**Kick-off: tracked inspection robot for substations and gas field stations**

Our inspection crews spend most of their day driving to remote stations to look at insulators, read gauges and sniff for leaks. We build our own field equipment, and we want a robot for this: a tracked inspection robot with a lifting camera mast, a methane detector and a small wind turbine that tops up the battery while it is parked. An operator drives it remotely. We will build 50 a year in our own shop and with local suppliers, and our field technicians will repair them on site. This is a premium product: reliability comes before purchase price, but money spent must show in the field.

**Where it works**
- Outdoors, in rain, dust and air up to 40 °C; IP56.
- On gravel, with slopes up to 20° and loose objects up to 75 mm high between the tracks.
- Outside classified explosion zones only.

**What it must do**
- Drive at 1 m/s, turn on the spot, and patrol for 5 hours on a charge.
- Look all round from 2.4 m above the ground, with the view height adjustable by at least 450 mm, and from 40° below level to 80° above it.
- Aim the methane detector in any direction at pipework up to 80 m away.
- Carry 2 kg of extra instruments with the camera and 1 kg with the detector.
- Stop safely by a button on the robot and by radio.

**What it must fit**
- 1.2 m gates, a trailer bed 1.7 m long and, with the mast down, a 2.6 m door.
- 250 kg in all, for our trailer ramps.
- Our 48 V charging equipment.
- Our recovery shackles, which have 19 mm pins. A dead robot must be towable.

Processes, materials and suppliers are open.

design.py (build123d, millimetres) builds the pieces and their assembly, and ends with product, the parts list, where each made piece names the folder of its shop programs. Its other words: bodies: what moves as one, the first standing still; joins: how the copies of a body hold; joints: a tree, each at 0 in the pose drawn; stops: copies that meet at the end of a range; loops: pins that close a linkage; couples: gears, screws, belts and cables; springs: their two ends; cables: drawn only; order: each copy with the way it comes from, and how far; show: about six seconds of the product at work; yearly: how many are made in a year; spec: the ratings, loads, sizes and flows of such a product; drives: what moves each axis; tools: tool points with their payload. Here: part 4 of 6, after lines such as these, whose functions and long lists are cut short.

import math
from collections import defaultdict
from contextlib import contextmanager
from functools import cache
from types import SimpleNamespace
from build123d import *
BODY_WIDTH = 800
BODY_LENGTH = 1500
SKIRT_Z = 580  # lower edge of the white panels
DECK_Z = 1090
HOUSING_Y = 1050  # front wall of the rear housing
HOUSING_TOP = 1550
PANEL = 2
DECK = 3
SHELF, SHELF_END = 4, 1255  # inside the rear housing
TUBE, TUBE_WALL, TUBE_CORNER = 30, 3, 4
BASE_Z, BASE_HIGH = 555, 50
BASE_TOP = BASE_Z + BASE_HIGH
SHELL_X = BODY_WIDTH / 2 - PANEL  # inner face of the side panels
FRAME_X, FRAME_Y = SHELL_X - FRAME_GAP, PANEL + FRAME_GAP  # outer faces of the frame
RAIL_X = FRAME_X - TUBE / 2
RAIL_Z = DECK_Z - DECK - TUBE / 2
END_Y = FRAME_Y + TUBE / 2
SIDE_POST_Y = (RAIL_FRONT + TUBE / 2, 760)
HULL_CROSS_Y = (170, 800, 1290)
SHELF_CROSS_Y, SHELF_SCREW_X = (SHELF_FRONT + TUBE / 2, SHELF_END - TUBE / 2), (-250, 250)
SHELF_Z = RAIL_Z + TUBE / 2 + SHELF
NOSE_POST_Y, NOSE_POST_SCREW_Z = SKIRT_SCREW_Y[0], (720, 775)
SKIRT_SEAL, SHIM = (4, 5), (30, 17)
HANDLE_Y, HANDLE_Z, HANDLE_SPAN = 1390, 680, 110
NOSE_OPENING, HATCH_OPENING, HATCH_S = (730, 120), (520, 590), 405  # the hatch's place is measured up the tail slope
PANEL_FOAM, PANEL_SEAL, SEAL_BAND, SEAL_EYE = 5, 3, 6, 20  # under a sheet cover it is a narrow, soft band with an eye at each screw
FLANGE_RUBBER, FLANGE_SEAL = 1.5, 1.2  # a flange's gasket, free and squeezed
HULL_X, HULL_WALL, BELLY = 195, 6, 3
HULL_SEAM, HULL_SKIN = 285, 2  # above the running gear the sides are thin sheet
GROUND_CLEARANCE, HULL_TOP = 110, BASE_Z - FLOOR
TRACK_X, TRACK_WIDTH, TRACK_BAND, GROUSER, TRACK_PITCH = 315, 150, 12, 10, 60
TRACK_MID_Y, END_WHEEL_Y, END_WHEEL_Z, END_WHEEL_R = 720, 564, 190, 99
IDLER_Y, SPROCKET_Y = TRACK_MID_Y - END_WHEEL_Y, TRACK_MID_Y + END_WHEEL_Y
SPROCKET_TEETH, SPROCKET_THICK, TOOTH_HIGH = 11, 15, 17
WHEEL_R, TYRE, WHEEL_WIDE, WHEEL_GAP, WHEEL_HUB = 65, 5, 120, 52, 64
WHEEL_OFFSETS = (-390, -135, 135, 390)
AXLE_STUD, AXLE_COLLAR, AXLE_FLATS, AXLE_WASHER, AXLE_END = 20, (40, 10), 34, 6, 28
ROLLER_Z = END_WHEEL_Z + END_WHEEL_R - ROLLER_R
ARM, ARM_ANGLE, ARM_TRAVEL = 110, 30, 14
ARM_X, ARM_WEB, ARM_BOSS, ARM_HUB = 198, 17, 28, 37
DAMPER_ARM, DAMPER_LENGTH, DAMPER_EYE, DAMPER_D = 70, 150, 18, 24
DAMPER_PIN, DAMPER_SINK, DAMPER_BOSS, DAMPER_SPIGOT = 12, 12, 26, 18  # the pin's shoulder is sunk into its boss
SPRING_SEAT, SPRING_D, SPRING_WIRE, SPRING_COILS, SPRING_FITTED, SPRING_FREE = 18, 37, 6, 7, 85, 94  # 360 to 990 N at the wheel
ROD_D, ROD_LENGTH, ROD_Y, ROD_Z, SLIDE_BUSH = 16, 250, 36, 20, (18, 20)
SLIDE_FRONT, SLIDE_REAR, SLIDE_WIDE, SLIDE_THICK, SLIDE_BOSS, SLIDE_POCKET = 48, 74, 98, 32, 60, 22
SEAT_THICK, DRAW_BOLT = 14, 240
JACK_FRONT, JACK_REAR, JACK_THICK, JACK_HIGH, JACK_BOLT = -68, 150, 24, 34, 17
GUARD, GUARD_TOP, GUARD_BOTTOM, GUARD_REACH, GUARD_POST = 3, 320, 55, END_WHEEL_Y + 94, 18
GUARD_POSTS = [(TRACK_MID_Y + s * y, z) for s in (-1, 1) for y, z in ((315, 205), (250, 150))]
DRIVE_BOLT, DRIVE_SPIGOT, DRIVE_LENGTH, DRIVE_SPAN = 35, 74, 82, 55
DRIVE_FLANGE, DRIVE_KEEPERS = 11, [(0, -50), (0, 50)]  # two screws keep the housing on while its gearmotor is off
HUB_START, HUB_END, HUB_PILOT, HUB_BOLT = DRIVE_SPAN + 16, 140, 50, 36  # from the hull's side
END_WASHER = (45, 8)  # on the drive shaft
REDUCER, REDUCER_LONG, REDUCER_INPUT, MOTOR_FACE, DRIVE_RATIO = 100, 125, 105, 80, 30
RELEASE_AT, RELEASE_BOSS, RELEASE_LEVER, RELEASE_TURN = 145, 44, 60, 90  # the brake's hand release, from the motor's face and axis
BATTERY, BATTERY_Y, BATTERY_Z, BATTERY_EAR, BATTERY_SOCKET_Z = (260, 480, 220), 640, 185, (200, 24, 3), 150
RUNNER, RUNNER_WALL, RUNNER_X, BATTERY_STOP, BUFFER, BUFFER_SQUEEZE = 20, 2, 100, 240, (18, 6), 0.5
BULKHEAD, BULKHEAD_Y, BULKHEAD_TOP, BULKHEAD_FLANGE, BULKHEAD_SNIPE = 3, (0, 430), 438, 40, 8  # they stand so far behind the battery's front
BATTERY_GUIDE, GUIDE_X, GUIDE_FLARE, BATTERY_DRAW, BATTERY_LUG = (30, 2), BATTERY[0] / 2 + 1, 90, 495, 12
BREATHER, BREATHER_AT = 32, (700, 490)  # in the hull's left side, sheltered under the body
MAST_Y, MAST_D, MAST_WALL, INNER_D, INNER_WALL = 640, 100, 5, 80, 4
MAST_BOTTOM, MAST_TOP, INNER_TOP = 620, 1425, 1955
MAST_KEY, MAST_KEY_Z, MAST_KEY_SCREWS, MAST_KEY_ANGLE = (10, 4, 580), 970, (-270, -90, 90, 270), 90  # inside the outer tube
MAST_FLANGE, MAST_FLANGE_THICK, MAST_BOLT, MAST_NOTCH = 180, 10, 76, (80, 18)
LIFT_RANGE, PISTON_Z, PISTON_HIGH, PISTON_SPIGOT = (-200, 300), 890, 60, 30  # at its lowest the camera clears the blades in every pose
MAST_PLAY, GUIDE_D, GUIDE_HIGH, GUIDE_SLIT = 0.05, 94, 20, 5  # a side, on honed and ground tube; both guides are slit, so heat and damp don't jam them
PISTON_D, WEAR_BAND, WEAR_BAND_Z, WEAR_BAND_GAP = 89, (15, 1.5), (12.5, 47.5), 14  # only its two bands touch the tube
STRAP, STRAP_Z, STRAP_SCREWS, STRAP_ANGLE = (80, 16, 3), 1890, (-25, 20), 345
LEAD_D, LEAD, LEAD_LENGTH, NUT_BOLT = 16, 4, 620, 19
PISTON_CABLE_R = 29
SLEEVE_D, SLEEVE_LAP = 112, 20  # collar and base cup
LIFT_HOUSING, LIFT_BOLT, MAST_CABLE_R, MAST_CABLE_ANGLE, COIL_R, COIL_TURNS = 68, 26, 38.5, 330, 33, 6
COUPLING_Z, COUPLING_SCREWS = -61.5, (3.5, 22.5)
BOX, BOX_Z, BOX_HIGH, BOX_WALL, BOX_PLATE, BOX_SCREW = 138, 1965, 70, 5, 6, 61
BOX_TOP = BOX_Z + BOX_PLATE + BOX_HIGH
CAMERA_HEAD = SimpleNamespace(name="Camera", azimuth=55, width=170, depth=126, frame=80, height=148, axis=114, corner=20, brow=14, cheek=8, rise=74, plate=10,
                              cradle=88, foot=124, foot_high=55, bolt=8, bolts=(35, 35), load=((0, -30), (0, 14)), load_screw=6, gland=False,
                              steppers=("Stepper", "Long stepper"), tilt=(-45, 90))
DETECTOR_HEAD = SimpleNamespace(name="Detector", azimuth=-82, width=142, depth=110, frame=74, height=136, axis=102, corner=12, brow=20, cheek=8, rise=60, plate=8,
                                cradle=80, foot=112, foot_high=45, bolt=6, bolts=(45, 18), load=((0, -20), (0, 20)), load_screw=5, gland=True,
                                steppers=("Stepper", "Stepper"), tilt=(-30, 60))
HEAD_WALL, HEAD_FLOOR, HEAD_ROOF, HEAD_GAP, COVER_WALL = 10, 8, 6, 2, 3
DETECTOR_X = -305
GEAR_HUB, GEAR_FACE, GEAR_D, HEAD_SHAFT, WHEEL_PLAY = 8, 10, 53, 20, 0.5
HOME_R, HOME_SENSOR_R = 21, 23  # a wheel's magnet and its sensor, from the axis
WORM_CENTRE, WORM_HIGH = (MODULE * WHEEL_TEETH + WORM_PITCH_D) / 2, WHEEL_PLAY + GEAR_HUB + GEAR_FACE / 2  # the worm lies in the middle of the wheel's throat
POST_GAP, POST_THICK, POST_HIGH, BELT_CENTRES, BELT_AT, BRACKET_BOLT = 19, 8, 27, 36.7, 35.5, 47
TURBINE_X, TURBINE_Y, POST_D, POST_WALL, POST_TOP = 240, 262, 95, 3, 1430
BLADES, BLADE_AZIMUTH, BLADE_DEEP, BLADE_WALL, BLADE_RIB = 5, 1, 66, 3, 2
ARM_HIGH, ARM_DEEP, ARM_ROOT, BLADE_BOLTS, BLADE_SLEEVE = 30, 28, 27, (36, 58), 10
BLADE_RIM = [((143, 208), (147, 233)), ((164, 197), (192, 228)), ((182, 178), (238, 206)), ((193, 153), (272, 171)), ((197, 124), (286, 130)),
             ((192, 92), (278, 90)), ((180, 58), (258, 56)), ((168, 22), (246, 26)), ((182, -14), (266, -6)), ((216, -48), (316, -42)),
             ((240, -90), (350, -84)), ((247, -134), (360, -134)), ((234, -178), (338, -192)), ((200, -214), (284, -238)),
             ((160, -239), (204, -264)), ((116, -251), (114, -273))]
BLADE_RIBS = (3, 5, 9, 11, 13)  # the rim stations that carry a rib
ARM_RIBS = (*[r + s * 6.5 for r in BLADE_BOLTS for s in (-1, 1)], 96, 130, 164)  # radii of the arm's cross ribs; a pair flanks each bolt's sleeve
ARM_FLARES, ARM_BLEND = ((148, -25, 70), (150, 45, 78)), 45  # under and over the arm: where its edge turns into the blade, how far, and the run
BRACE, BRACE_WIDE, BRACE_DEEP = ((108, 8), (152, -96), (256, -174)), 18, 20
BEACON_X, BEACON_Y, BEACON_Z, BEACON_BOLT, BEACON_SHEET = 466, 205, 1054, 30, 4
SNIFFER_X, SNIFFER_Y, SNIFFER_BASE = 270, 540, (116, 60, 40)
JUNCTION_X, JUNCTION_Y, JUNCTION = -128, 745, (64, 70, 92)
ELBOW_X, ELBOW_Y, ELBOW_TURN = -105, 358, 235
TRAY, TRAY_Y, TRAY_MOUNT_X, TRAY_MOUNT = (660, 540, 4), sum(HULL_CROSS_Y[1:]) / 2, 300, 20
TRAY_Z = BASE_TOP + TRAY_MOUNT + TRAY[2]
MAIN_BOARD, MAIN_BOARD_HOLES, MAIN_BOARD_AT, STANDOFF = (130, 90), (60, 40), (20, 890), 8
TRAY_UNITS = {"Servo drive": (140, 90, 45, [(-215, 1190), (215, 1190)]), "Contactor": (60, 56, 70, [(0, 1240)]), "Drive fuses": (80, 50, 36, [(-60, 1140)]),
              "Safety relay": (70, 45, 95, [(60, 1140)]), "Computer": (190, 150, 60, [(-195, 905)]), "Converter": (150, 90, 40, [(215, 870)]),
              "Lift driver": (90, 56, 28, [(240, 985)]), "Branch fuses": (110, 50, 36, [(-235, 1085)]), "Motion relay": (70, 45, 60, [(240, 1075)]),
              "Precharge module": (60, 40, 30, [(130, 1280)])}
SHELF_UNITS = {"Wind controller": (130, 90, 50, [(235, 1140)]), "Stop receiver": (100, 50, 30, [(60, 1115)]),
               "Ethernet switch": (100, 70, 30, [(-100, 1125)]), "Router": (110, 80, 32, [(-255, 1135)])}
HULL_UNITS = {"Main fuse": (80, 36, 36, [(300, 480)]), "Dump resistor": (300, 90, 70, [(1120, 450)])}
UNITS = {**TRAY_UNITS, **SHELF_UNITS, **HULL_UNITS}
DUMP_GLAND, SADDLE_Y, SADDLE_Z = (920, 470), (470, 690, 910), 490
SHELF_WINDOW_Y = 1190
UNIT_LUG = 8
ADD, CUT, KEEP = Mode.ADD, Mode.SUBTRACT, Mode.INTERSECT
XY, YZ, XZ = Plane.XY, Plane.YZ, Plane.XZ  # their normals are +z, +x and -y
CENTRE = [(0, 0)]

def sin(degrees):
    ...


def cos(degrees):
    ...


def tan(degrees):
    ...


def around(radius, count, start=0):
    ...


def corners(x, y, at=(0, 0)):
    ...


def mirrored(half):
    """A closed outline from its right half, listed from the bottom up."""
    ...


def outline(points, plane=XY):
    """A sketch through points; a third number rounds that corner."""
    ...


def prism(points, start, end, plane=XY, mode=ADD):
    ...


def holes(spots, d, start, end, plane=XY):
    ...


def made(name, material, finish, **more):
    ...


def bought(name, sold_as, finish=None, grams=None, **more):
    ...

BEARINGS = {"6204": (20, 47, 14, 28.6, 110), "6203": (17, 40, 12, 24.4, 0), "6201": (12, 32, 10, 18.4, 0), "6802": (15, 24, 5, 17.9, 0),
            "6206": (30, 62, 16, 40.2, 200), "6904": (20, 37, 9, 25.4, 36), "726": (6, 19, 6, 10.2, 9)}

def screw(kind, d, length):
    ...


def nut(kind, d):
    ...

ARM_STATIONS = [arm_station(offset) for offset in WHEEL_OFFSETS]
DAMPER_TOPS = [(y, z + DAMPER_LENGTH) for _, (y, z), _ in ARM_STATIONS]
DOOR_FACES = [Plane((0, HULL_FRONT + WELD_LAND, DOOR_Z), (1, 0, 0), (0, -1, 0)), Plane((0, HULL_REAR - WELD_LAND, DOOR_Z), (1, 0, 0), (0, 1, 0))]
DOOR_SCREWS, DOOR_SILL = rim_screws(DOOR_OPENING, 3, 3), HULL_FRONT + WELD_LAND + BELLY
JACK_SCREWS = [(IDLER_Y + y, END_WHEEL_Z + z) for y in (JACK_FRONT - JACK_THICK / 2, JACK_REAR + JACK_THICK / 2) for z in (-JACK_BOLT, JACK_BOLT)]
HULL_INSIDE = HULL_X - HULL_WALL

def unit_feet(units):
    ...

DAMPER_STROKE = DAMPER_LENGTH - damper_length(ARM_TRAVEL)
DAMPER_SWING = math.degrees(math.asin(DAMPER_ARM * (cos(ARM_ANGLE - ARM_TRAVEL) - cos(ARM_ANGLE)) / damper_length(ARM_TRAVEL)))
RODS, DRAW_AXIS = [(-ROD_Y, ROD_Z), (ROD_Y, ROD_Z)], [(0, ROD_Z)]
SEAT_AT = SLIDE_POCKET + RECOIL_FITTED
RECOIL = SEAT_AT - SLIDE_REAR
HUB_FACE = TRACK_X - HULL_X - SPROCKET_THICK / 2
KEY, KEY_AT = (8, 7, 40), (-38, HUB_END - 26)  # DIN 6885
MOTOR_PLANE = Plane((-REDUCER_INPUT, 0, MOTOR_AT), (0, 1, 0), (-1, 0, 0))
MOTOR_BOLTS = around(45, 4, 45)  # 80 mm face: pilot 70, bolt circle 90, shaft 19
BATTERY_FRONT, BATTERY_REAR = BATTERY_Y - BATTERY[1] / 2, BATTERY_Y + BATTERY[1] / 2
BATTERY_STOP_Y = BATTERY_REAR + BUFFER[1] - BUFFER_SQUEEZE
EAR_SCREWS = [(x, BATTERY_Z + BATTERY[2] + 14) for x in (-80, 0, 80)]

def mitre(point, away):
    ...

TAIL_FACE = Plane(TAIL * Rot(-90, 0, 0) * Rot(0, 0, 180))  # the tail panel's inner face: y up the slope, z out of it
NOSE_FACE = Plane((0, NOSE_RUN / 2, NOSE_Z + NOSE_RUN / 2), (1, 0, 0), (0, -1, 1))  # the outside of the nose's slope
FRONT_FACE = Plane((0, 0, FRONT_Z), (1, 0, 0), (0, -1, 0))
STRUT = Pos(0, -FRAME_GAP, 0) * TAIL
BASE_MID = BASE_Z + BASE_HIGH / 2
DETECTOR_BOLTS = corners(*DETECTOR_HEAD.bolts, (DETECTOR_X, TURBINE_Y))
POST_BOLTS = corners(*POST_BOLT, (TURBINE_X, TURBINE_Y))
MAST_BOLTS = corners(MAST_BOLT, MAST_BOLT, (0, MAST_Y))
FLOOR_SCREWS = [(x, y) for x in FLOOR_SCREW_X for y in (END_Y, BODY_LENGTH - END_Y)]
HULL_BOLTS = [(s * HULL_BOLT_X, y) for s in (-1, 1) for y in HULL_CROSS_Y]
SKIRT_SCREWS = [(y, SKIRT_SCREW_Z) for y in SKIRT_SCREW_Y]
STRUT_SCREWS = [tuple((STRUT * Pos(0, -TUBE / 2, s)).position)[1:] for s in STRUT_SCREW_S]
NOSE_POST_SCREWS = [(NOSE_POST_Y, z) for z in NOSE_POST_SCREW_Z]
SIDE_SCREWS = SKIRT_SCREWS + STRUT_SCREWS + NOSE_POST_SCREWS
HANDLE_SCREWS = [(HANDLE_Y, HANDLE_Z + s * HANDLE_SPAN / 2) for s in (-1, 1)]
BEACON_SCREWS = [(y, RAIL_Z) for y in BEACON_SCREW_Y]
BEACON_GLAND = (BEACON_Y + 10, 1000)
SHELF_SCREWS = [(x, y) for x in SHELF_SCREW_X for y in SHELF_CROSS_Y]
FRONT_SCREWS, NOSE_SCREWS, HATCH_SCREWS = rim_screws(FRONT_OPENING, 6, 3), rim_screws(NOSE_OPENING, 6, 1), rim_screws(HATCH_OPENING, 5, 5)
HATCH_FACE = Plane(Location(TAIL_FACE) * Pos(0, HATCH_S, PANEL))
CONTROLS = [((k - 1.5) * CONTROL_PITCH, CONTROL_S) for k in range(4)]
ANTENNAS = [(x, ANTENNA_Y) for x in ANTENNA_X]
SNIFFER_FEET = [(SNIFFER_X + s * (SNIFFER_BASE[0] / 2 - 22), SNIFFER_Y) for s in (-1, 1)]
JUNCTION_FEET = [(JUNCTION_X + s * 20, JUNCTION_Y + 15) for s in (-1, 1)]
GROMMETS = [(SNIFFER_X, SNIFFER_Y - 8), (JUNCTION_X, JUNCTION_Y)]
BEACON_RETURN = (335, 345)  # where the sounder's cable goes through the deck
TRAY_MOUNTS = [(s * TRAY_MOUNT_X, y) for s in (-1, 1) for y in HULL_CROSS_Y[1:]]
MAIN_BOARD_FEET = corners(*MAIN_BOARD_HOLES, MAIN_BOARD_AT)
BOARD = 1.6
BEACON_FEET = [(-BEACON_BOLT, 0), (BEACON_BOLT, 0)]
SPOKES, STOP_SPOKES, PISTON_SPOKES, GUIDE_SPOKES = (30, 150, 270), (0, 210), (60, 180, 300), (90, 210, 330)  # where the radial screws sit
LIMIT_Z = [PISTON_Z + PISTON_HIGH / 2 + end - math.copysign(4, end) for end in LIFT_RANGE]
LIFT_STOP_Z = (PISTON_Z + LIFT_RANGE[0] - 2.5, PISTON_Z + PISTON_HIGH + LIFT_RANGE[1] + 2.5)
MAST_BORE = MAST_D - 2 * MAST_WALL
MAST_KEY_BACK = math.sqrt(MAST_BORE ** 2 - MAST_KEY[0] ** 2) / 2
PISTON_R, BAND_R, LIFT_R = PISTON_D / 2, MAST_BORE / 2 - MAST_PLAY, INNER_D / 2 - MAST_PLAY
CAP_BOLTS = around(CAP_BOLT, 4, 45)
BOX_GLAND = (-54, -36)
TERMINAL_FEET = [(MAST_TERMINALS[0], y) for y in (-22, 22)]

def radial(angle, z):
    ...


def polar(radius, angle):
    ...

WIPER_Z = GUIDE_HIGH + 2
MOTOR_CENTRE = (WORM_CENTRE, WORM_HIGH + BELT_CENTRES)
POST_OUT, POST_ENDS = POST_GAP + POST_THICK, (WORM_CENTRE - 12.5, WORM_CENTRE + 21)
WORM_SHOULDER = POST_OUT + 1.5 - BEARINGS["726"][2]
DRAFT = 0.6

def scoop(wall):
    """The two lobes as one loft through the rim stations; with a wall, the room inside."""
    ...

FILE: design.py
def brace_sketch(width, start, end, z):
    arc = Edge.make_three_point_arc(*BRACE).trim(start, end)
    with BuildSketch(XY.offset(z)) as sketch:
        SlotArc(arc, width)
    return sketch.sketch


def arm_outline(inset):
    """The arm's two edges blend into the waist of the blade."""
    edges = []
    for y, way, (x, angle, run) in zip((inset, ARM_HIGH - inset), (1, -1), ARM_FLARES):
        x += inset * tan(abs(angle) / 2)
        edges.append([(ARM_ROOT + inset, y), (x, y, ARM_BLEND + inset), (x + run * cos(angle), y + run * sin(angle))][::way])
    return edges[0] + edges[1]


@cache
def blade_outside():
    with BuildPart() as part:
        add(scoop(0))
        extrude(outline(arm_outline(0)), ARM_DEEP, dir=(0, 0, 1), taper=DRAFT)
        extrude(brace_sketch(BRACE_WIDE, 0.02, 1, 0), BRACE_DEEP, dir=(0, 0, 1), taper=3)
    return part.part


@cache
def blade_rooms():
    """What the mould's core fills: the scoop between its ribs, the cells of the arm, and the brace's groove."""
    rib = lambda at: [(at + u, z) for u, z in mirrored([(BLADE_RIB / 2, -1), (BLADE_RIB / 2 + ARM_DEEP * tan(DRAFT), ARM_DEEP)])]
    with BuildPart() as cells:
        extrude(outline(arm_outline(BLADE_WALL), XY.offset(-1)), ARM_DEEP - BLADE_WALL + 1, dir=(0, 0, 1), taper=DRAFT)
        for r in ARM_RIBS:
            prism(rib(r), -2 * ARM_HIGH, ARM_HIGH, XZ, CUT)
        prism(rib(ARM_HIGH / 2), ARM_RIBS[2 * len(BLADE_BOLTS) - 1], ARM_RIBS[-1], YZ, CUT)  # along the middle, outside the bolts
    with BuildPart() as groove:
        extrude(brace_sketch(BRACE_WIDE - 2 * BLADE_WALL, 0.02, 1, -1), BRACE_DEEP - BLADE_WALL + 1, dir=(0, 0, 1), taper=3)
        mitre((0, -0.2, 0), (0, cos(2), sin(2)))
    with BuildPart() as part:
        add(scoop(BLADE_WALL))
        for k in BLADE_RIBS:
            a, b = (Vector(p) for p in BLADE_RIM[k])
            across = Plane(a, (b - a).normalized().cross(Vector(0, 0, -1)), (b - a).normalized())
            prism(mirrored([(BLADE_RIB / 2 - 0.4, 5), (BLADE_RIB / 2 + 0.6, BLADE_DEEP)]), 0, (b - a).length, across, CUT)
        add(cells.part)
        add(groove.part)
    return part.part


@made("Blade", "PA6-GF30", "#a63c3e plastic")
def make_blade():
    outside, rooms = blade_outside(), blade_rooms()
    with BuildPart() as part:
        add(outside)
        add(rooms, mode=CUT)
        holes([(r, ARM_DEEP / 2) for r in BLADE_BOLTS], BLADE_SLEEVE, -ARM_HIGH, 0, XZ)
    return part.part


# ================================================================ where each copy sits, in the order of assembly
PLACES, BODIES = defaultdict(list), defaultdict(list, chassis=[])
JOINS, JOINTS, COUPLES, LOOPS, STOPS, SPRINGS, DRIVES, ORDER = [], [], [], [], [], [], [], []
BENCH = [ORDER]  # the steps of what is being built; a group built aside lies on top
UP, DOWN, RIGHT, LEFT, BACK, FORTH = (0, 0, 1), (0, 0, -1), (1, 0, 0), (-1, 0, 0), (0, 1, 0), (0, -1, 0)
HERE, FLIP = Location(), Rot(180, 0, 0)
FACING = {UP: HERE, DOWN: FLIP, RIGHT: Rot(0, 90, 0), LEFT: Rot(0, -90, 0), BACK: Rot(-90, 0, 0), FORTH: Rot(90, 0, 0)}


def point(at, *local):
    return [round(v, 4) for v in (at * Pos(*local or (0, 0, 0))).position]


def heading(at, way=UP):
    return [round(b - a, 6) for a, b in zip(at.position, (at * Pos(way)).position)]


def lay(piece, at, body="chassis"):
    PLACES[piece].append(at)
    BODIES[body].append(name := f"{piece}-{len(PLACES[piece])}")
    return name


def put(names, at=HERE, way=UP, travel=100, path=None):
    moves = {"path": [heading(at, move) for move in path]} if path else {"from": heading(at, way), "travel": travel}
    BENCH[-1].append({"put": list(names), **moves})


def fit(piece, at=HERE, body="chassis", way=UP, travel=100, path=None, **joined):
    """Lays one copy and puts it on, coming from way in its own coordinates; press=, weld= or glue= name what it is joined to."""
    put([name := lay(piece, at, body)], at, way, travel, path)
    for kind, others in joined.items():
        JOINS.extend([name, other, kind] for other in ([others] if isinstance(others, str) else others))
    return name


def fasten(piece, at, spots=CENTRE, body="chassis", travel=None):
    """Screws or nuts at spots of the plane at, all coming from its +z."""
    length = piece.rpartition("x")[2]
    names = [lay(piece, at * Pos(*spot), body) for spot in spots]
    put(names, at, UP, travel or (int(length) + 3 if length.isdigit() else 30))
    return names


def facing(way, offset, at=HERE):
    """The plane offset along its axis, with spots counted as in YZ, XZ or XY, and whether what stands on it must be turned over to point the given way."""
    plane = YZ if way in (LEFT, RIGHT) else XZ if way in (BACK, FORTH) else XY
    place = at * Location(plane.offset(-offset if plane is XZ else offset))
    return place, way in (LEFT, BACK, DOWN)


def screws(piece, way, offset, spots, at=HERE, body="chassis", travel=None):
    place, turned_over = facing(way, offset, at)
    return fasten(piece, place * FLIP if turned_over else place, [(u, -v if turned_over else v) for u, v in spots], body, travel)


@contextmanager
def aside(group, at=HERE, way=UP, travel=100, path=None):
    BENCH.append([])
    yield
    ORDER.append({"group": group, "steps": BENCH.pop()})
    put(["@" + group], at, way, travel, path)


def bearing(number, at, inner, outer, way=UP, travel=30, seat=None, journal=None):
    """Both rings of a sealed ball bearing, on the bodies inner and outer, pressed into seat and onto journal."""
    names = []
    for which, body, host in (("inner", inner, journal), ("outer", outer, seat)):
        bore, outside, wide, *_, grams = BEARINGS[number]
        sold_as = f"sealed {'angular-contact ' * number.startswith('7')}ball bearing {number}-2RS {bore} x {outside} x {wide}" if grams else f"BEARING {number}"
        bought(piece := f"Bearing {number} {which} ring", sold_as, "steel", round(grams * (0.3 if which == "inner" else 0.7)))
        names.append(lay(piece, at, body))
        if host:
            JOINS.append([names[-1], host, "press"])
    put(names, at, way, travel)
    return names


def joint(name, on, at, way=UP, kind="hinge", **more):
    JOINTS.append({"name": name, "type": kind, "on": on, "moves": name, "at": point(at), "axis": heading(at, way), **more})


def socket(d, length):
    return screw("Socket screw", d, length)


def button(d, length):
    return screw("Button screw", d, length)


def outboard(side, x, y, z):
    """On the right (1) or left (-1) side: z points away from the hull and x to the tail."""
    return Location(Plane((side * x, y, z), (0, 1, 0), (side, 0, 0)))


SIDES = {"right": 1, "left": -1}


def close(piece, face, spots):
    fit(f"{piece} gasket", Location(face.offset((PANEL_SEAL - PANEL_FOAM) / 2)), travel=20)
    fit(piece, Location(face.offset(PANEL_SEAL)), travel=20)
    fasten("Cover screw M5", Location(face), spots)


def gland(at, wall=None, body="chassis", piece="Cable gland"):
    fit(piece, at, body, travel=15)
    if wall:
        fit("Gland nut", at * Pos(0, 0, -wall) * FLIP, body, travel=12)


def unit_seat(name, k=0):
    u, v = UNITS[name][3][k]
    if name in HULL_UNITS:
        return outboard(-1, -HULL_INSIDE if name == "Main fuse" else HULL_INSIDE + HULL_SKIN, u, v)
    return Pos(u, v, TRAY_Z if name in TRAY_UNITS else SHELF_Z)


def build_hull():
    belly, skins = fit("Belly plate"), {}
    for face in DOOR_FACES:
        JOINS.extend([name, belly, "press"] for name in screws("Clinch nut", DOWN, -BELLY, DOOR_SCREWS, Location(face), travel=10))
    front, rear = (Pos(0, BATTERY_FRONT + y, 0) for y in BULKHEAD_Y)
    with aside("front bulkhead", travel=450):
        bulkheads = [fit("Battery bulkhead", front, weld=belly)]
        JOINS.extend([name, bulkheads[0], "weld"] for name in screws("Weld nut M6", BACK, BULKHEAD, EAR_SCREWS, front))
    bulkheads.append(fit("Battery bulkhead", rear, travel=450, weld=belly))
    runners = [fit("Battery runner", Pos(side * RUNNER_X, 0, BATTERY_Z - RUNNER / 2), path=[(0, 0, 30), (0, -900, 0)], weld=[belly, *bulkheads]) for side in SIDES.values()]
    stop = fit("Battery stop", Pos(0, BATTERY_STOP_Y + RUNNER / 2, BATTERY_Z + RUNNER / 2), weld=runners)
    for turn in (0, 180):
        fit("Battery guide", Pos(0, 0, BATTERY_Z + BATTERY_GUIDE[0]) * Rot(0, turn, 0), path=[(-20, 0, 0), (0, -860, 0)], weld=[belly, *bulkheads])
    for word, side in SIDES.items():
        with aside(f"{word} hull wall", way=(side, 0, 0)):
            wall = fit("Hull side plate", Pos(side * (HULL_X - HULL_WALL / 2) - HULL_WALL / 2, 0, 0), weld=[belly, *bulkheads])
            JOINS.extend([name, wall, "weld"] for name in screws("Weld nut", (-side, 0, 0), side * HULL_INSIDE, JACK_SCREWS))
        skins[word] = fit(f"{word.title()} hull side", way=(side, 0, 0), weld=[belly, wall, *bulkheads])
        for piece, spots in (("Damper boss", DAMPER_TOPS), ("Guard post", GUARD_POSTS)):
            for y, z in spots:
                fit(piece, outboard(side, HULL_X, y, z), travel=20, weld=wall)
    buffers = [(side * RUNNER_X, BATTERY_Z + RUNNER / 2) for side in SIDES.values()]
    JOINS.extend([name, stop, "glue"] for name in screws("Battery buffer", FORTH, BATTERY_STOP_Y, buffers, travel=20))
    for name, (length, *_) in HULL_UNITS.items():
        at, feet = unit_seat(name), [(s * (length / 2 + UNIT_LUG), 0) for s in (-1, 1)]
        fit(name, at, travel=60)
        screws(socket(4, 12), UP, 2, feet, at)
        screws(nut("Locknut", 4), DOWN, -HULL_SKIN, feet, at)
    gland(outboard(-1, HULL_INSIDE + HULL_SKIN, *DUMP_GLAND), HULL_SKIN)
    fit("Breather", vent := outboard(-1, HULL_INSIDE + HULL_SKIN, *BREATHER_AT), travel=15)
    fit("Breather nut", vent * Pos(0, 0, -HULL_SKIN) * FLIP, travel=12)
    for y in SADDLE_Y:
        fit("Cable saddle", outboard(-1, -HULL_INSIDE, y, SADDLE_Z), travel=20, glue=skins["right"])


def build_drive(word, side):
    at, name, wide = outboard(side, HULL_X, SPROCKET_Y, END_WHEEL_Z), f"{word} sprocket", BEARINGS["6206"][2]
    with aside(f"{word} final drive", at, travel=150):
        housing = fit("Drive bearing housing", at)
        inner, _ = bearing("6206", at, name, "chassis", DOWN, seat=housing)
        shaft = fit("Drive shaft", at, name, DOWN, 160, press=inner)
        fit("Drive spacer", at * Pos(0, 0, wide), name, travel=130)
        bearing("6206", at * Pos(0, 0, DRIVE_SPAN), name, "chassis", travel=100, seat=housing, journal=shaft)
        fit("Drive seal", at * Pos(0, 0, DRIVE_LENGTH - 8), press=housing)
        for z, r in zip(KEY_AT, (12.5, 15)):
            fit("Key", at * Pos(r - 4, 0, z), name, RIGHT, 20, press=shaft)
    fasten(socket(5, 16), at * Pos(0, 0, DRIVE_FLANGE), DRIVE_KEEPERS)
    face = at * Pos(0, 0, -HULL_WALL)
    motor_at, rotor, release = face * Location(MOTOR_PLANE), f"{word} motor rotor", f"{word} brake release"
    lever_at = motor_at * Location(Plane((side * RELEASE_BOSS, 0, RELEASE_AT), (0, 0, -1), (side, 0, 0)))
    with aside(f"{word} gearmotor", HERE, path=[(-side * 60, 0, 0), (0, 0, 60), (0, 450, 0)]):
        put(reducer := [lay("Reducer case", face), lay("Reducer output", face, name), lay("Reducer input", motor_at, rotor)])
        motor, lever = [lay("Drive motor", motor_at), lay("Drive motor rotor", motor_at, rotor)], lay("Brake lever", lever_at, release)
        put([*motor, lever], motor_at, travel=60)
        fasten(socket(5, 20), motor_at * Pos(0, 0, 8), MOTOR_BOLTS)
    fasten(socket(8, 30), at * Pos(0, 0, DRIVE_FLANGE), corners(DRIVE_BOLT, DRIVE_BOLT))
    fit("Sprocket hub", at, name)
    fit("Wide washer M10", at * Pos(0, 0, HUB_END), name, travel=20)
    fasten(socket(10, 25), at * Pos(0, 0, HUB_END + END_WASHER[1]), body=name)
    sprocket = fit("Sprocket", at * Pos(0, 0, TRACK_X - HULL_X), name)
    fasten(socket(10, 25), at * Pos(0, 0, HUB_FACE + SPROCKET_THICK), around(HUB_BOLT + 4, 4, 45), name)
    joint(name, "chassis", at, (0, 0, side))
    joint(rotor, "chassis", motor_at)
    joint(release, "chassis", lever_at, (0, 0, side), range=[0, RELEASE_TURN], holds_by=[lever, motor[0]])
    COUPLES.append({"follows": rotor, "drive": name, "ratio": DRIVE_RATIO * side, "between": [reducer[2], reducer[1]], "unit": True})
    DRIVES.append({"joint": name, "by": motor, "rated": 85, "peak": 120, "speed": 600, "brake": True})
    return sprocket


def build_wheel(piece, name, on, side, y, z):
    """A twin wheel with its bearings, slid onto its axle and clamped by a locknut."""
    at, wide = outboard(side, TRACK_X, y, z), BEARINGS["6204"][2]
    with aside(name, at, travel=130):
        wheel = tread = fit(piece, at, name)
        if piece == "Road wheel":
            for way in (DOWN, UP):
                tread = fit("Tyre", at * Pos(0, 0, way[2] * (WHEEL_WIDE + WHEEL_GAP) / 4), name, way, 50, glue=wheel)
        bearing("6204", at * Pos(0, 0, -WHEEL_HUB / 2), on, name, DOWN, 50, seat=wheel)
        fit("Wheel spacer", at * Pos(0, 0, wide - WHEEL_HUB / 2), on)
        bearing("6204", at * Pos(0, 0, WHEEL_HUB / 2 - wide), on, name, UP, 50, seat=wheel)
    fit("Axle washer", at * Pos(0, 0, WHEEL_HUB / 2), on, travel=50)
    fasten(nut("Locknut", 16), at * Pos(0, 0, WHEEL_HUB / 2 + AXLE_WASHER), body=on, travel=50)
    joint(name, on, at, (0, 0, side))
    return name, tread


def build_suspension(word, side, k):
    pivot, eye, wheel = ARM_STATIONS[k]
    arm, cylinder, rod = (f"{word} {thing} {k + 1}" for thing in ("arm", "damper", "damper rod"))
    way = math.copysign(1, WHEEL_OFFSETS[k])
    at = Location(Plane((side * ARM_X, *pivot), (0, way * cos(ARM_ANGLE), -sin(ARM_ANGLE)), (side, 0, 0)))
    with aside(arm, at):
        lever = fit("Swing arm", at, arm)
        fit("Pivot bush", at, arm, DOWN, 50, press=lever)
        fit("Wheel axle", at * Pos(ARM, 0, ARM_WEB), arm, travel=30)
    fit("Pivot pin", outboard(side, HULL_X, *pivot))
    put([lay(nut("Locknut", 16), outboard(side, HULL_X - HULL_WALL, *pivot) * FLIP)], path=[(-side * 30, 0, 0), (0, -way * 50, 0)])
    low, seat = Pos(side * (ARM_X + ARM_BOSS + DAMPER_EYE / 2), *eye), SPRING_SEAT + SPRING_FITTED
    with aside(cylinder, way=(side, 0, 0), travel=200):
        put(unit := [lay("Damper cylinder", low, cylinder), lay("Damper rod", low, rod), lay("Bump stop", low * Pos(0, 0, SPRING_SEAT), rod)])
        spring = fit("Suspension spring", low * Pos(0, 0, SPRING_SEAT), travel=160)
        fit("Spring collar", low * Pos(0, 0, seat), cylinder, travel=70)
    for spot, body in ((eye, arm), (DAMPER_TOPS[k], "chassis")):
        fit("Shoulder screw", outboard(side, ARM_X + ARM_BOSS - DAMPER_SINK, *spot), body, travel=50)
    joint(arm, "chassis", Pos(at.position), (way, 0, 0), range=[0, ARM_TRAVEL])  # at 0 the damper is fully out; its collar sets the preload
    joint(cylinder, "chassis", low * Pos(0, 0, DAMPER_LENGTH), RIGHT, range=sorted((0, way * round(DAMPER_SWING, 2))))
    joint(rod, cylinder, low, UP, "slide", range=[0, round(DAMPER_STROKE + 0.05, 1)])
    LOOPS.append({"between": [rod, arm], "at": point(low), "axis": list(RIGHT)})
    STOPS.append({"joint": arm, "at": ARM_TRAVEL, "between": [unit[2], unit[0]]})
    SPRINGS.append({"copy": spring, "from": [rod, point(low, 0, 0, SPRING_SEAT)], "to": [cylinder, point(low, 0, 0, seat)]})
    return build_wheel("Road wheel", f"{word} road wheel {k + 1}", arm, side, *wheel)


def build_tensioner(word, side):
    at, name = outboard(side, HULL_X, IDLER_Y, END_WHEEL_Z), f"{word} idler slide"
    along = lambda x, y=0: at * Pos(x, y, ROD_Z) * FACING[RIGHT]
    with aside(f"{word} tensioner", at):
        slide = fit("Idler slide", at, name)
        for y, _ in RODS:
            fit("Slide bush", along(-SLIDE_FRONT, y), name, DOWN, 25, press=slide)
            fit("Slide bush", along(SLIDE_REAR - SLIDE_BUSH[1], y), name, UP, 25, press=slide)
            fit("Slide rod", along((JACK_FRONT + JACK_REAR - ROD_LENGTH) / 2, y), travel=200)
        spring = fit("Recoil spring", along(SLIDE_POCKET))
        seat = fit("Spring seat", at * Pos(SEAT_AT, 0, 0), way=RIGHT)
        fit("Jack block", at * Pos(JACK_REAR, 0, 0), way=RIGHT, travel=30)
        fit("Jack block", at * Pos(JACK_FRONT, 0, 0) * Rot(0, 0, 180), way=RIGHT, travel=30)
        fit("Draw bolt", along(JACK_FRONT - JACK_THICK) * FLIP, travel=DRAW_BOLT + 10)
    screws(socket(10, 50), (side, 0, 0), side * (HULL_X + JACK_HIGH), JACK_SCREWS)
    fit("Idler axle", at * Pos(0, 0, SLIDE_BOSS), name, travel=30)
    joint(name, "chassis", along(0), UP, "slide", range=[0, RECOIL])  # at 0 the idler stands in its tight track
    STOPS.append({"joint": name, "at": RECOIL, "between": [slide, seat]})
    SPRINGS.append({"copy": spring, "from": [name, point(along(SLIDE_POCKET))], "to": ["chassis", point(along(SEAT_AT))]})
    return name


def build_running_gear(word, side):
    slide = build_tensioner(word, side)
    fit("Roller axle", outboard(side, HULL_X, TRACK_MID_Y, ROLLER_Z), travel=40)
    fasten(nut("Locknut", 16), outboard(side, HULL_X - HULL_WALL, TRACK_MID_Y, ROLLER_Z) * FLIP)
    road = [build_suspension(word, side, k) for k in range(len(WHEEL_OFFSETS))]
    others = [build_wheel("Idler", f"{word} idler", slide, side, IDLER_Y, END_WHEEL_Z), build_wheel("Return roller", f"{word} return roller", "chassis", side, TRACK_MID_Y, ROLLER_Z)]
    sprocket = build_drive(word, side)
    # The track goes on with the draw bolt let out, over the idler last. It runs round its wheels and carries the robot along, but is drawn standing still
    BENCH[-1].append({"put": [track := lay("Track", Location(YZ.offset(side * TRACK_X)))], "in_place": "wound"})
    STOPS.append({"joint": slide, "at": 0, "between": [others[0][1], track]})
    COUPLES.extend({"follows": name, "drive": f"{word} sprocket", "between": [tread, sprocket], "belt": track} for name, tread in road + others)
    at = Pos(side * (BODY_WIDTH - GUARD) / 2, TRACK_MID_Y, 0) * Rot(0, 0, 90 - 90 * side)
    with aside(f"{word} guard", at, RIGHT):
        fit("Guard stiffener", at, way=LEFT, weld=fit("Track guard", at))
    screws(button(8, 16), (side, 0, 0), side * BODY_WIDTH / 2, GUARD_POSTS)


def build_battery():
    fit("Battery", Pos(0, BATTERY_Y, BATTERY_Z), path=[(0, 2 - BATTERY_DRAW, 0), (0, 0, BATTERY_LUG - 3), (0, -400, 0)])
    screws(socket(6, 12), FORTH, BATTERY_FRONT - BATTERY_EAR[2], EAR_SCREWS)
    for face in DOOR_FACES:
        close("Battery door", face, DOOR_SCREWS)


def build_frame():
    with aside("frame", travel=300):
        turns = {1: HERE, -1: Rot(0, 0, 180)}
        rails, ends, tops = {}, [], {}
        for s in (1, -1):
            rails[s] = fit("Base rail", Pos(s * RAIL_X, BODY_LENGTH / 2, BASE_MID) * turns[s], weld=ends)
            ends.append(fit("Base end", Pos(0, BODY_LENGTH / 2 - s * (BODY_LENGTH / 2 - END_Y), BASE_MID) * turns[s], weld=list(rails.values())))
        for y in HULL_CROSS_Y:
            fit("Hull cross", Pos(0, y, BASE_MID), weld=list(rails.values()))
        for s in (1, -1):
            posts = [fit("Side post", Pos(s * RAIL_X, y, BASE_TOP), weld=rails[s]) for y in SIDE_POST_Y]
            fit("Nose post", Pos(s * RAIL_X, NOSE_POST_Y, BASE_TOP) * turns[s], weld=rails[s])
            strut = fit("Tail strut", Pos(s * RAIL_X, 0, 0) * STRUT, way=(s, 0, 0), weld=[rails[s], ends[1]])
            tops[s] = fit("Top rail", Pos(s * RAIL_X, 0, RAIL_Z), way=(s, 0, 0), weld=[*posts, strut])
        for piece, places in (("Turbine cross", [y for _, y in POST_BOLTS[:2]]), ("Mast cross", (MAST_Y - MAST_BOLT, MAST_Y + MAST_BOLT)), ("Shelf cross", SHELF_CROSS_Y)):
            for y in places:
                fit(piece, Pos(0, y, RAIL_Z), weld=list(tops.values()))
        for way, offset, spots in ((DOWN, BASE_Z, FLOOR_SCREWS), (UP, BASE_TOP, TRAY_MOUNTS), (UP, SHELF_Z - SHELF, SHELF_SCREWS), (RIGHT, FRAME_X, BEACON_SCREWS)):
            screws("Rivet nut M5", way, offset, spots)
        for way in (LEFT, RIGHT):
            screws("Rivet nut M8", way, way[0] * FRAME_X, SIDE_SCREWS)
        screws("Rivet nut M8", UP, DECK_Z - DECK, POST_BOLTS)
        screws("Rivet nut M10", UP, DECK_Z - DECK, MAST_BOLTS)
        fit("Floor", Pos(0, 0, HULL_TOP), way=DOWN)
        screws(button(5, 12), DOWN, HULL_TOP, FLOOR_SCREWS)
    screws(socket(10, 20), UP, BASE_Z + TUBE_WALL, HULL_BOLTS, travel=80)
    screws(nut("Locknut", 10), DOWN, HULL_TOP - HULL_SKIN, HULL_BOLTS)


def fit_units(units, z):
    for name, (*_, places) in units.items():
        for x, y in places:
            fit(name, Pos(x, y, z))
    screws(socket(4, 6), UP, z + 2, unit_feet(units))


def build_electrics():
    screws("Rubber mount", UP, BASE_TOP, TRAY_MOUNTS)
    with aside("electronics", path=[(0, 0, 20), (0, 800, 0)]):
        fit("Edge grommet", Pos(0, TRAY_Y, TRAY_Z), travel=15, press=fit("Electronics tray", Pos(0, 0, TRAY_Z)))
        fit_units(TRAY_UNITS, TRAY_Z)
        screws("Board pillar", UP, TRAY_Z, MAIN_BOARD_FEET)
        fit("Controller board", Pos(*MAIN_BOARD_AT, TRAY_Z + STANDOFF))
        screws(socket(3, 6), UP, TRAY_Z + STANDOFF + BOARD, MAIN_BOARD_FEET)
    screws(socket(5, 10), UP, TRAY_Z, TRAY_MOUNTS)
    fit("Edge grommet", Pos(0, SHELF_WINDOW_Y, SHELF_Z), travel=15, press=fit("Shelf", Pos(0, 0, SHELF_Z)))
    screws(button(5, 12), UP, SHELF_Z, SHELF_SCREWS)
    fit_units(SHELF_UNITS, SHELF_Z)


TAIL_FITTINGS = [("Charge socket", "Panel nut"), ("Switch knob", "Isolator"), ("Switch knob", "Turbine brake switch"), ("Stop button", "Stop contact block")]
BY_FRONT = [(-100, 0, 0), (0, 0, -200), (0, -400, 0)]  # from beside the beacon, out through the front opening

COVERS = {"Front cover": (FRONT_FACE, FRONT_SCREWS), "Nose cover": (NOSE_FACE, NOSE_SCREWS), "Hatch": (HATCH_FACE, HATCH_SCREWS)}


def shims(side, spots, turn, path):
    """path gives each one's moves, in the robot's axes, from its y and z."""
    for y, z in spots:
        put([lay("Shim", outboard(side, FRAME_X, y, z) * Rot(0, 0, side * turn))], path=path(y, z))


def build_shell():
    with aside("shell", travel=650):
        deck = fit("Deck", Pos(0, 0, DECK_Z))
        nose = fit("Nose panel", way=FORTH, weld=deck)
        wall = fit("Housing front", Pos(0, HOUSING_Y, 0), weld=deck)
        tail = fit("Tail panel", weld=wall)
        fit("Left side panel", Pos(-BODY_WIDTH / 2, 0, 0), way=LEFT, weld=[deck, nose, wall, tail])
        fit("Right side panel", Pos(SHELL_X, 0, 0), way=RIGHT, weld=[deck, nose, wall, tail])
        for panel, (face, spots) in zip((nose, nose, tail), COVERS.values()):
            JOINS.extend([name, panel, "press"] for name in screws("Clinch nut", DOWN, -PANEL, spots, Location(face), travel=10))
        fit("Gas sensor plinth", Pos(SNIFFER_X, SNIFFER_Y, DECK_Z))
        sensor = Pos(SNIFFER_X, SNIFFER_Y, DECK_Z + SNIFFER_BASE[2])
        put([lay("Gas sensor", sensor), lay("Gas sensor filter", sensor * Pos(0, -23, 27) * FACING[FORTH])])
        screws(socket(5, 50), DOWN, DECK_Z - DECK, SNIFFER_FEET)
        fit("Junction box", Pos(JUNCTION_X, JUNCTION_Y, DECK_Z))
        screws(socket(5, 12), DOWN, DECK_Z - DECK, JUNCTION_FEET)
        for spot in GROMMETS:
            fit("Grommet", Pos(*spot, DECK_Z - DECK) * FLIP, travel=15, press=deck)
        gland(Pos(ELBOW_X, ELBOW_Y, DECK_Z) * Rot(0, 0, ELBOW_TURN), DECK, piece="Deck elbow")
        gland(Pos(*BEACON_RETURN, DECK_Z), DECK)
        screws("Antenna", UP, HOUSING_TOP, ANTENNAS)
        screws("Panel nut", DOWN, HOUSING_TOP - PANEL, ANTENNAS)
        with aside("deck head"):
            build_head(DETECTOR_HEAD, "chassis", ((3, 30), (3, 20)), build_detector)
        screws(socket(6, 16), DOWN, DECK_Z - DECK, DETECTOR_BOLTS)
    for side in SIDES.values():
        by_hatch = [(-side * 200, 0, 0), (0, 300, 0)]
        shims(side, SKIRT_SCREWS, 0, lambda y, z: [(0, -SHIM[0], 0), (0, 0, -40)])
        shims(side, STRUT_SCREWS, 0, lambda y, z: [(0, -2 * SHIM[0], 0), (0, 1230 - y, 1200 - z), *by_hatch])
        shims(side, NOSE_POST_SCREWS, 0, lambda y, z: [(0, -SHIM[0] - 5, 0), (-side * 100, 0, 0), (0, -100, 0)])
        screws("Washer M8", (side, 0, 0), side * BODY_WIDTH / 2, SIDE_SCREWS)
        screws(button(8, 20), (side, 0, 0), side * (BODY_WIDTH / 2 + 1.6), SIDE_SCREWS)
        fit("Handle", outboard(side, BODY_WIDTH / 2, HANDLE_Y, HANDLE_Z) * Rot(0, 0, 90), travel=30)
        put([lay(socket(5, 10), outboard(-side, -SHELL_X, *spot)) for spot in HANDLE_SCREWS], path=[(-side * 65, 0, 0), (0, -70, 170), *by_hatch])
    BENCH[-1].append({"put": [seal := lay("Skirt seal", Pos(0, BODY_LENGTH / 2, SKIRT_Z))], "in_place": "wound"})
    JOINS.append([seal, nose, "glue"])
    fit("Cable gland", outboard(1, BODY_WIDTH / 2, *BEACON_GLAND), travel=15)
    put([lay("Gland nut", outboard(-1, -SHELL_X, *BEACON_GLAND))], path=BY_FRONT)


def build_covers():
    """The controls go in through the hatch before it is closed."""
    for (piece, body), spot in reversed(list(zip(TAIL_FITTINGS, CONTROLS))):
        at = Location(TAIL_FACE) * Pos(*spot)
        fit(piece, at * Pos(0, 0, PANEL), travel=40)
        fit(body, at * FLIP, path=[(0, 0, 30), (0, spot[1] - HATCH_S - HATCH_OPENING[1] / 2 + 45, 0), (0, 0, -160)])
    for piece, (face, spots) in COVERS.items():
        close(piece, face, spots)


def build_beacon():
    at = Pos(BEACON_X, BEACON_Y, BEACON_Z)
    shims(1, BEACON_SCREWS, 90, lambda y, z: [(0, 0, -1.5 * SHIM[0]), (0, 2 * SHIM[0], 0), *BY_FRONT])
    fit("Beacon bracket", at, way=RIGHT)
    screws(button(5, 20), RIGHT, BODY_WIDTH / 2 + BEACON_SHEET, BEACON_SCREWS)
    top = at * Pos(0, 0, 74)
    put([lay("Beacon base", at), lay("Beacon lens", top), lay("Beacon glass", top), lay("Beacon union", at * Pos(66, 0, 17) * FACING[RIGHT])], path=[(0, 0, 20), (200, 0, 0)])
    screws(socket(6, 12), DOWN, -BEACON_SHEET, BEACON_FEET, at)


def spokes(piece, at, z, radius, body, angles=SPOKES):
    for angle in angles:
        fasten(piece, at * Location(radial(angle, z).offset(radius)), body=body)


def build_mast():
    at, piston_at = Pos(0, MAST_Y, MAST_BOTTOM), Pos(0, MAST_Y, PISTON_Z)
    fit("Mast gasket", Pos(0, MAST_Y, DECK_Z))
    with aside("mast", travel=800):
        base = fit("Mast base", at)
        fit("Mast cable bush", at * Pos(*polar(MAST_CABLE_R, MAST_CABLE_ANGLE)), travel=15, press=base)
        upper, _ = bearing("6201", at * Pos(0, 0, -10), "lift screw", "chassis", UP, 40, seat=base)
        put(lead := [lay("Lead screw", at, "lift screw"), lay("Lead nut", piston_at, "lift")])
        JOINS.append([upper, lead[0], "press"])
        fit("Lift spacer", at * Pos(0, 0, -14), "lift screw", DOWN)
        bearing("6201", at * Pos(0, 0, -24), "lift screw", "chassis", DOWN, 70, seat=base, journal=lead[0])
        fit("Shaft nut M12", at * Pos(0, 0, -24) * FLIP, "lift screw", travel=60)
        coupling = fit("Coupling", at * Pos(0, 0, COUPLING_Z), "lift screw", DOWN, 40, clamp=lead[0])
        under = at * Pos(0, 0, -LIFT_HOUSING)
        with aside("lift motor", way=DOWN, travel=40):
            fit("Lift motor plate", under)
            put(motor := [lay("Lift motor", under * Pos(0, 0, -4)), lay("Lift motor shaft", under * Pos(0, 0, -4), "lift screw")], way=DOWN, travel=40)
            fasten(socket(3, 10), under, around(16, 4))
        JOINS.append([coupling, motor[1], "clamp"])
        screws(socket(4, 12), DOWN, -4, around(LIFT_BOLT, 4, 45), under)
        piston = fit("Mast piston", piston_at, "lift", travel=400)
        screws(socket(5, 20), DOWN, -8, around(NUT_BOLT, 3, 30), piston_at, "lift")
        fit("Magnet", piston_at * Location(radial(180, PISTON_HIGH / 2).offset(PISTON_R - 2.5)), "lift", travel=10, glue=piston)
        for z in WEAR_BAND_Z:
            BENCH[-1].append({"put": [lay("Wear band", piston_at * Pos(0, 0, z) * Rot(0, 0, MAST_KEY_ANGLE), "lift")], "in_place": "wound"})
        fit("Mast cable bush", piston_at * Pos(*polar(PISTON_CABLE_R, MAST_CABLE_ANGLE), PISTON_HIGH + PISTON_SPIGOT), "lift", travel=15, press=piston)
        with aside("lift tube", travel=400):
            fit("Lift flange", Pos(0, MAST_Y, INNER_TOP), "lift", travel=30, weld=fit("Lift tube", piston_at * Pos(0, 0, PISTON_HIGH), "lift"))
        spokes(button(5, 16), piston_at, PISTON_HIGH + PISTON_SPIGOT / 2, LIFT_R, "lift", PISTON_SPOKES)
        with aside("mast tube", travel=1400):
            fit("Mast flange", Pos(0, MAST_Y, DECK_Z + FLANGE_SEAL), travel=400, weld=fit("Mast tube", at))
            key = Pos(0, MAST_Y, 0) * Location(radial(MAST_KEY_ANGLE, MAST_KEY_Z))
            fit("Mast key", key * Pos(0, 0, MAST_KEY_BACK), way=RIGHT, travel=800)
            fasten(button(3, 8), key * Pos(0, 0, MAST_D / 2), [(x, 0) for x in MAST_KEY_SCREWS])
        spokes(button(5, 12), at, SLEEVE_LAP / 2, SLEEVE_D / 2, "chassis")
        for end, z in zip(LIFT_RANGE, LIFT_STOP_Z):
            pins = [fasten(button(5, 8), Pos(0, MAST_Y, 0) * Location(radial(angle, z).offset(MAST_D / 2)))[0] for angle in STOP_SPOKES]
            STOPS.append({"joint": "lift", "at": end, "between": [piston, pins[0]]})
        top = Pos(0, MAST_Y, MAST_TOP)
        fit("Mast guide ring", top * Rot(0, 0, SPOKES[0]), travel=600)
        collar = fit("Mast collar", top, travel=600)
        spokes(button(5, 12), top, -SLEEVE_LAP / 2, SLEEVE_D / 2, "chassis")
        spokes(screw("Set screw", 5, 8), top, GUIDE_HIGH / 2, (GUIDE_D - 0.1) / 2 + 8, "chassis", GUIDE_SPOKES)
        fit("Mast wiper", top * Pos(0, 0, WIPER_Z), travel=550, press=collar)
        for z in LIMIT_Z:
            fit("Limit switch", Pos(0, MAST_Y, 0) * Location(radial(180, z).offset(MAST_BORE / 2 + 0.2)), travel=15)
            fit("Switch nut", Pos(0, MAST_Y, 0) * Location(radial(180, z).offset(MAST_D / 2)), travel=30)
    flange = DECK_Z + FLANGE_SEAL + MAST_FLANGE_THICK
    screws("Washer M10", UP, flange, MAST_BOLTS)
    screws(socket(10, 35), UP, flange + 2, MAST_BOLTS)
    strap = Pos(0, MAST_Y, 0) * Location(radial(STRAP_ANGLE, STRAP_Z).offset(LIFT_R))
    fit("Mast strap", strap, "lift", travel=20)
    fasten(button(4, 10), strap * Pos(0, 0, STRAP[2]), [(x, 0) for x in STRAP_SCREWS], "lift")
    at = Pos(0, MAST_Y, BOX_Z)
    fit("Mast cap", at, "lift")
    with aside("mast box floor"):
        fit("Mast grommet", at * Pos(0, 0, BOX_PLATE), "lift", press=fit("Mast box floor", at, "lift"))
        gland(at * Pos(*BOX_GLAND) * FLIP, BOX_PLATE, "lift")
    screws(socket(6, 35), UP, BOX_PLATE, CAP_BOLTS, at, "lift")
    fit("Terminal block", at * Pos(0, 0, BOX_PLATE), "lift")
    screws(socket(3, 8), UP, BOX_PLATE + 3, TERMINAL_FEET, at, "lift")
    joint("lift", "chassis", piston_at, UP, "slide", range=list(LIFT_RANGE))
    joint("lift screw", "chassis", Pos(0, MAST_Y, MAST_BOTTOM))
    COUPLES.append({"follows": "lift screw", "drive": "lift", "ratio": -360 / LEAD, "between": lead, "unit": True})
    DRIVES.append({"joint": "lift", "by": motor, "rated": 500, "peak": 850, "speed": 20})


def build_worm_drive(name, on, at, path, stepper, rated, speed):
    """at: z along the wheel's axis from the housing's wall, x toward the worm."""
    worm, rotor = f"{name} worm", f"{name} rotor"
    axis = at * Location(Plane((WORM_CENTRE, 0, WORM_HIGH), (-1, 0, 0), (0, 1, 0)))
    motor_at = at * Pos(MOTOR_CENTRE[0], POST_GAP, MOTOR_CENTRE[1]) * FACING[BACK]
    belt_at = at * Location(Plane((WORM_CENTRE, BELT_AT, WORM_HIGH), (0, 0, 1), (0, 1, 0)))
    with aside(f"{name} drive", at, path=path):
        bracket = fit("Worm bracket", at, on)
        shaft = fit("Worm", axis, worm)
        for end in (HERE, FLIP):
            bearing("726", axis * end * Pos(0, 0, WORM_SHOULDER), worm, on, seat=bracket, journal=shaft)
        fasten(nut("Locknut", 5), axis * FLIP * Pos(0, 0, POST_OUT + 1.5), body=worm, travel=12)
        large = fit("Worm pulley", belt_at, worm, travel=30)
        fasten(nut("Locknut", 5), belt_at * Pos(0, 0, 7), body=worm, travel=12)
        fasten(screw("Set screw", 3, 5), belt_at * Location(radial(0, -3.8).offset(8)), body=worm)
        put(motor := [lay(stepper, motor_at, on), lay(f"{stepper} rotor", motor_at, rotor)], motor_at, DOWN, 40)
        fasten(socket(3, 12), motor_at * Pos(0, 0, POST_THICK), corners(15.5, 15.5), on)
        small = fit("Motor pulley", belt_at * Pos(BELT_CENTRES, 0), rotor, travel=20)
        fasten(screw("Set screw", 3, 5), belt_at * Pos(BELT_CENTRES, 0) * Location(radial(0, -3.8).offset(7.5)), body=rotor)
        # The belt is endless and goes on together with the motor's pulley; its teeth are left off
        BENCH[-1].append({"put": [belt := lay("Timing belt", belt_at, on)], "in_place": "wound"})
    joint(worm, on, axis)
    joint(rotor, on, motor_at)
    COUPLES.append({"follows": rotor, "drive": worm, "between": [small, large], "belt": belt})
    DRIVES.append({"joint": name, "by": motor, "rated": rated, "peak": 16, "speed": speed})
    return shaft


def worm_wheel(name, at, body, path):
    with aside(f"{name} wheel", at, path=path):
        wheel = fit("Worm wheel", at, body)
        fit("Magnet", at * Pos(0, HOME_R, GEAR_HUB), body, DOWN, 12, glue=wheel)
    return wheel


def wheel_screws(at, body):
    for angle in (90, 270):
        fasten(screw("Set screw", 5, 8), at * Location(radial(angle, GEAR_HUB / 2).offset(15)), body=body)


def head_frames(h):
    """The foot, the turning housing and the tilting cradle of a head."""
    x, y, z = (0, MAST_Y, BOX_TOP) if h is CAMERA_HEAD else (DETECTOR_X, TURBINE_Y, DECK_Z)
    foot = Pos(x, y, z + h.foot_high + HEAD_GAP)
    housing = foot * Rot(0, 0, h.azimuth - 90)
    return foot, housing, housing * Pos(0, 0, h.axis)
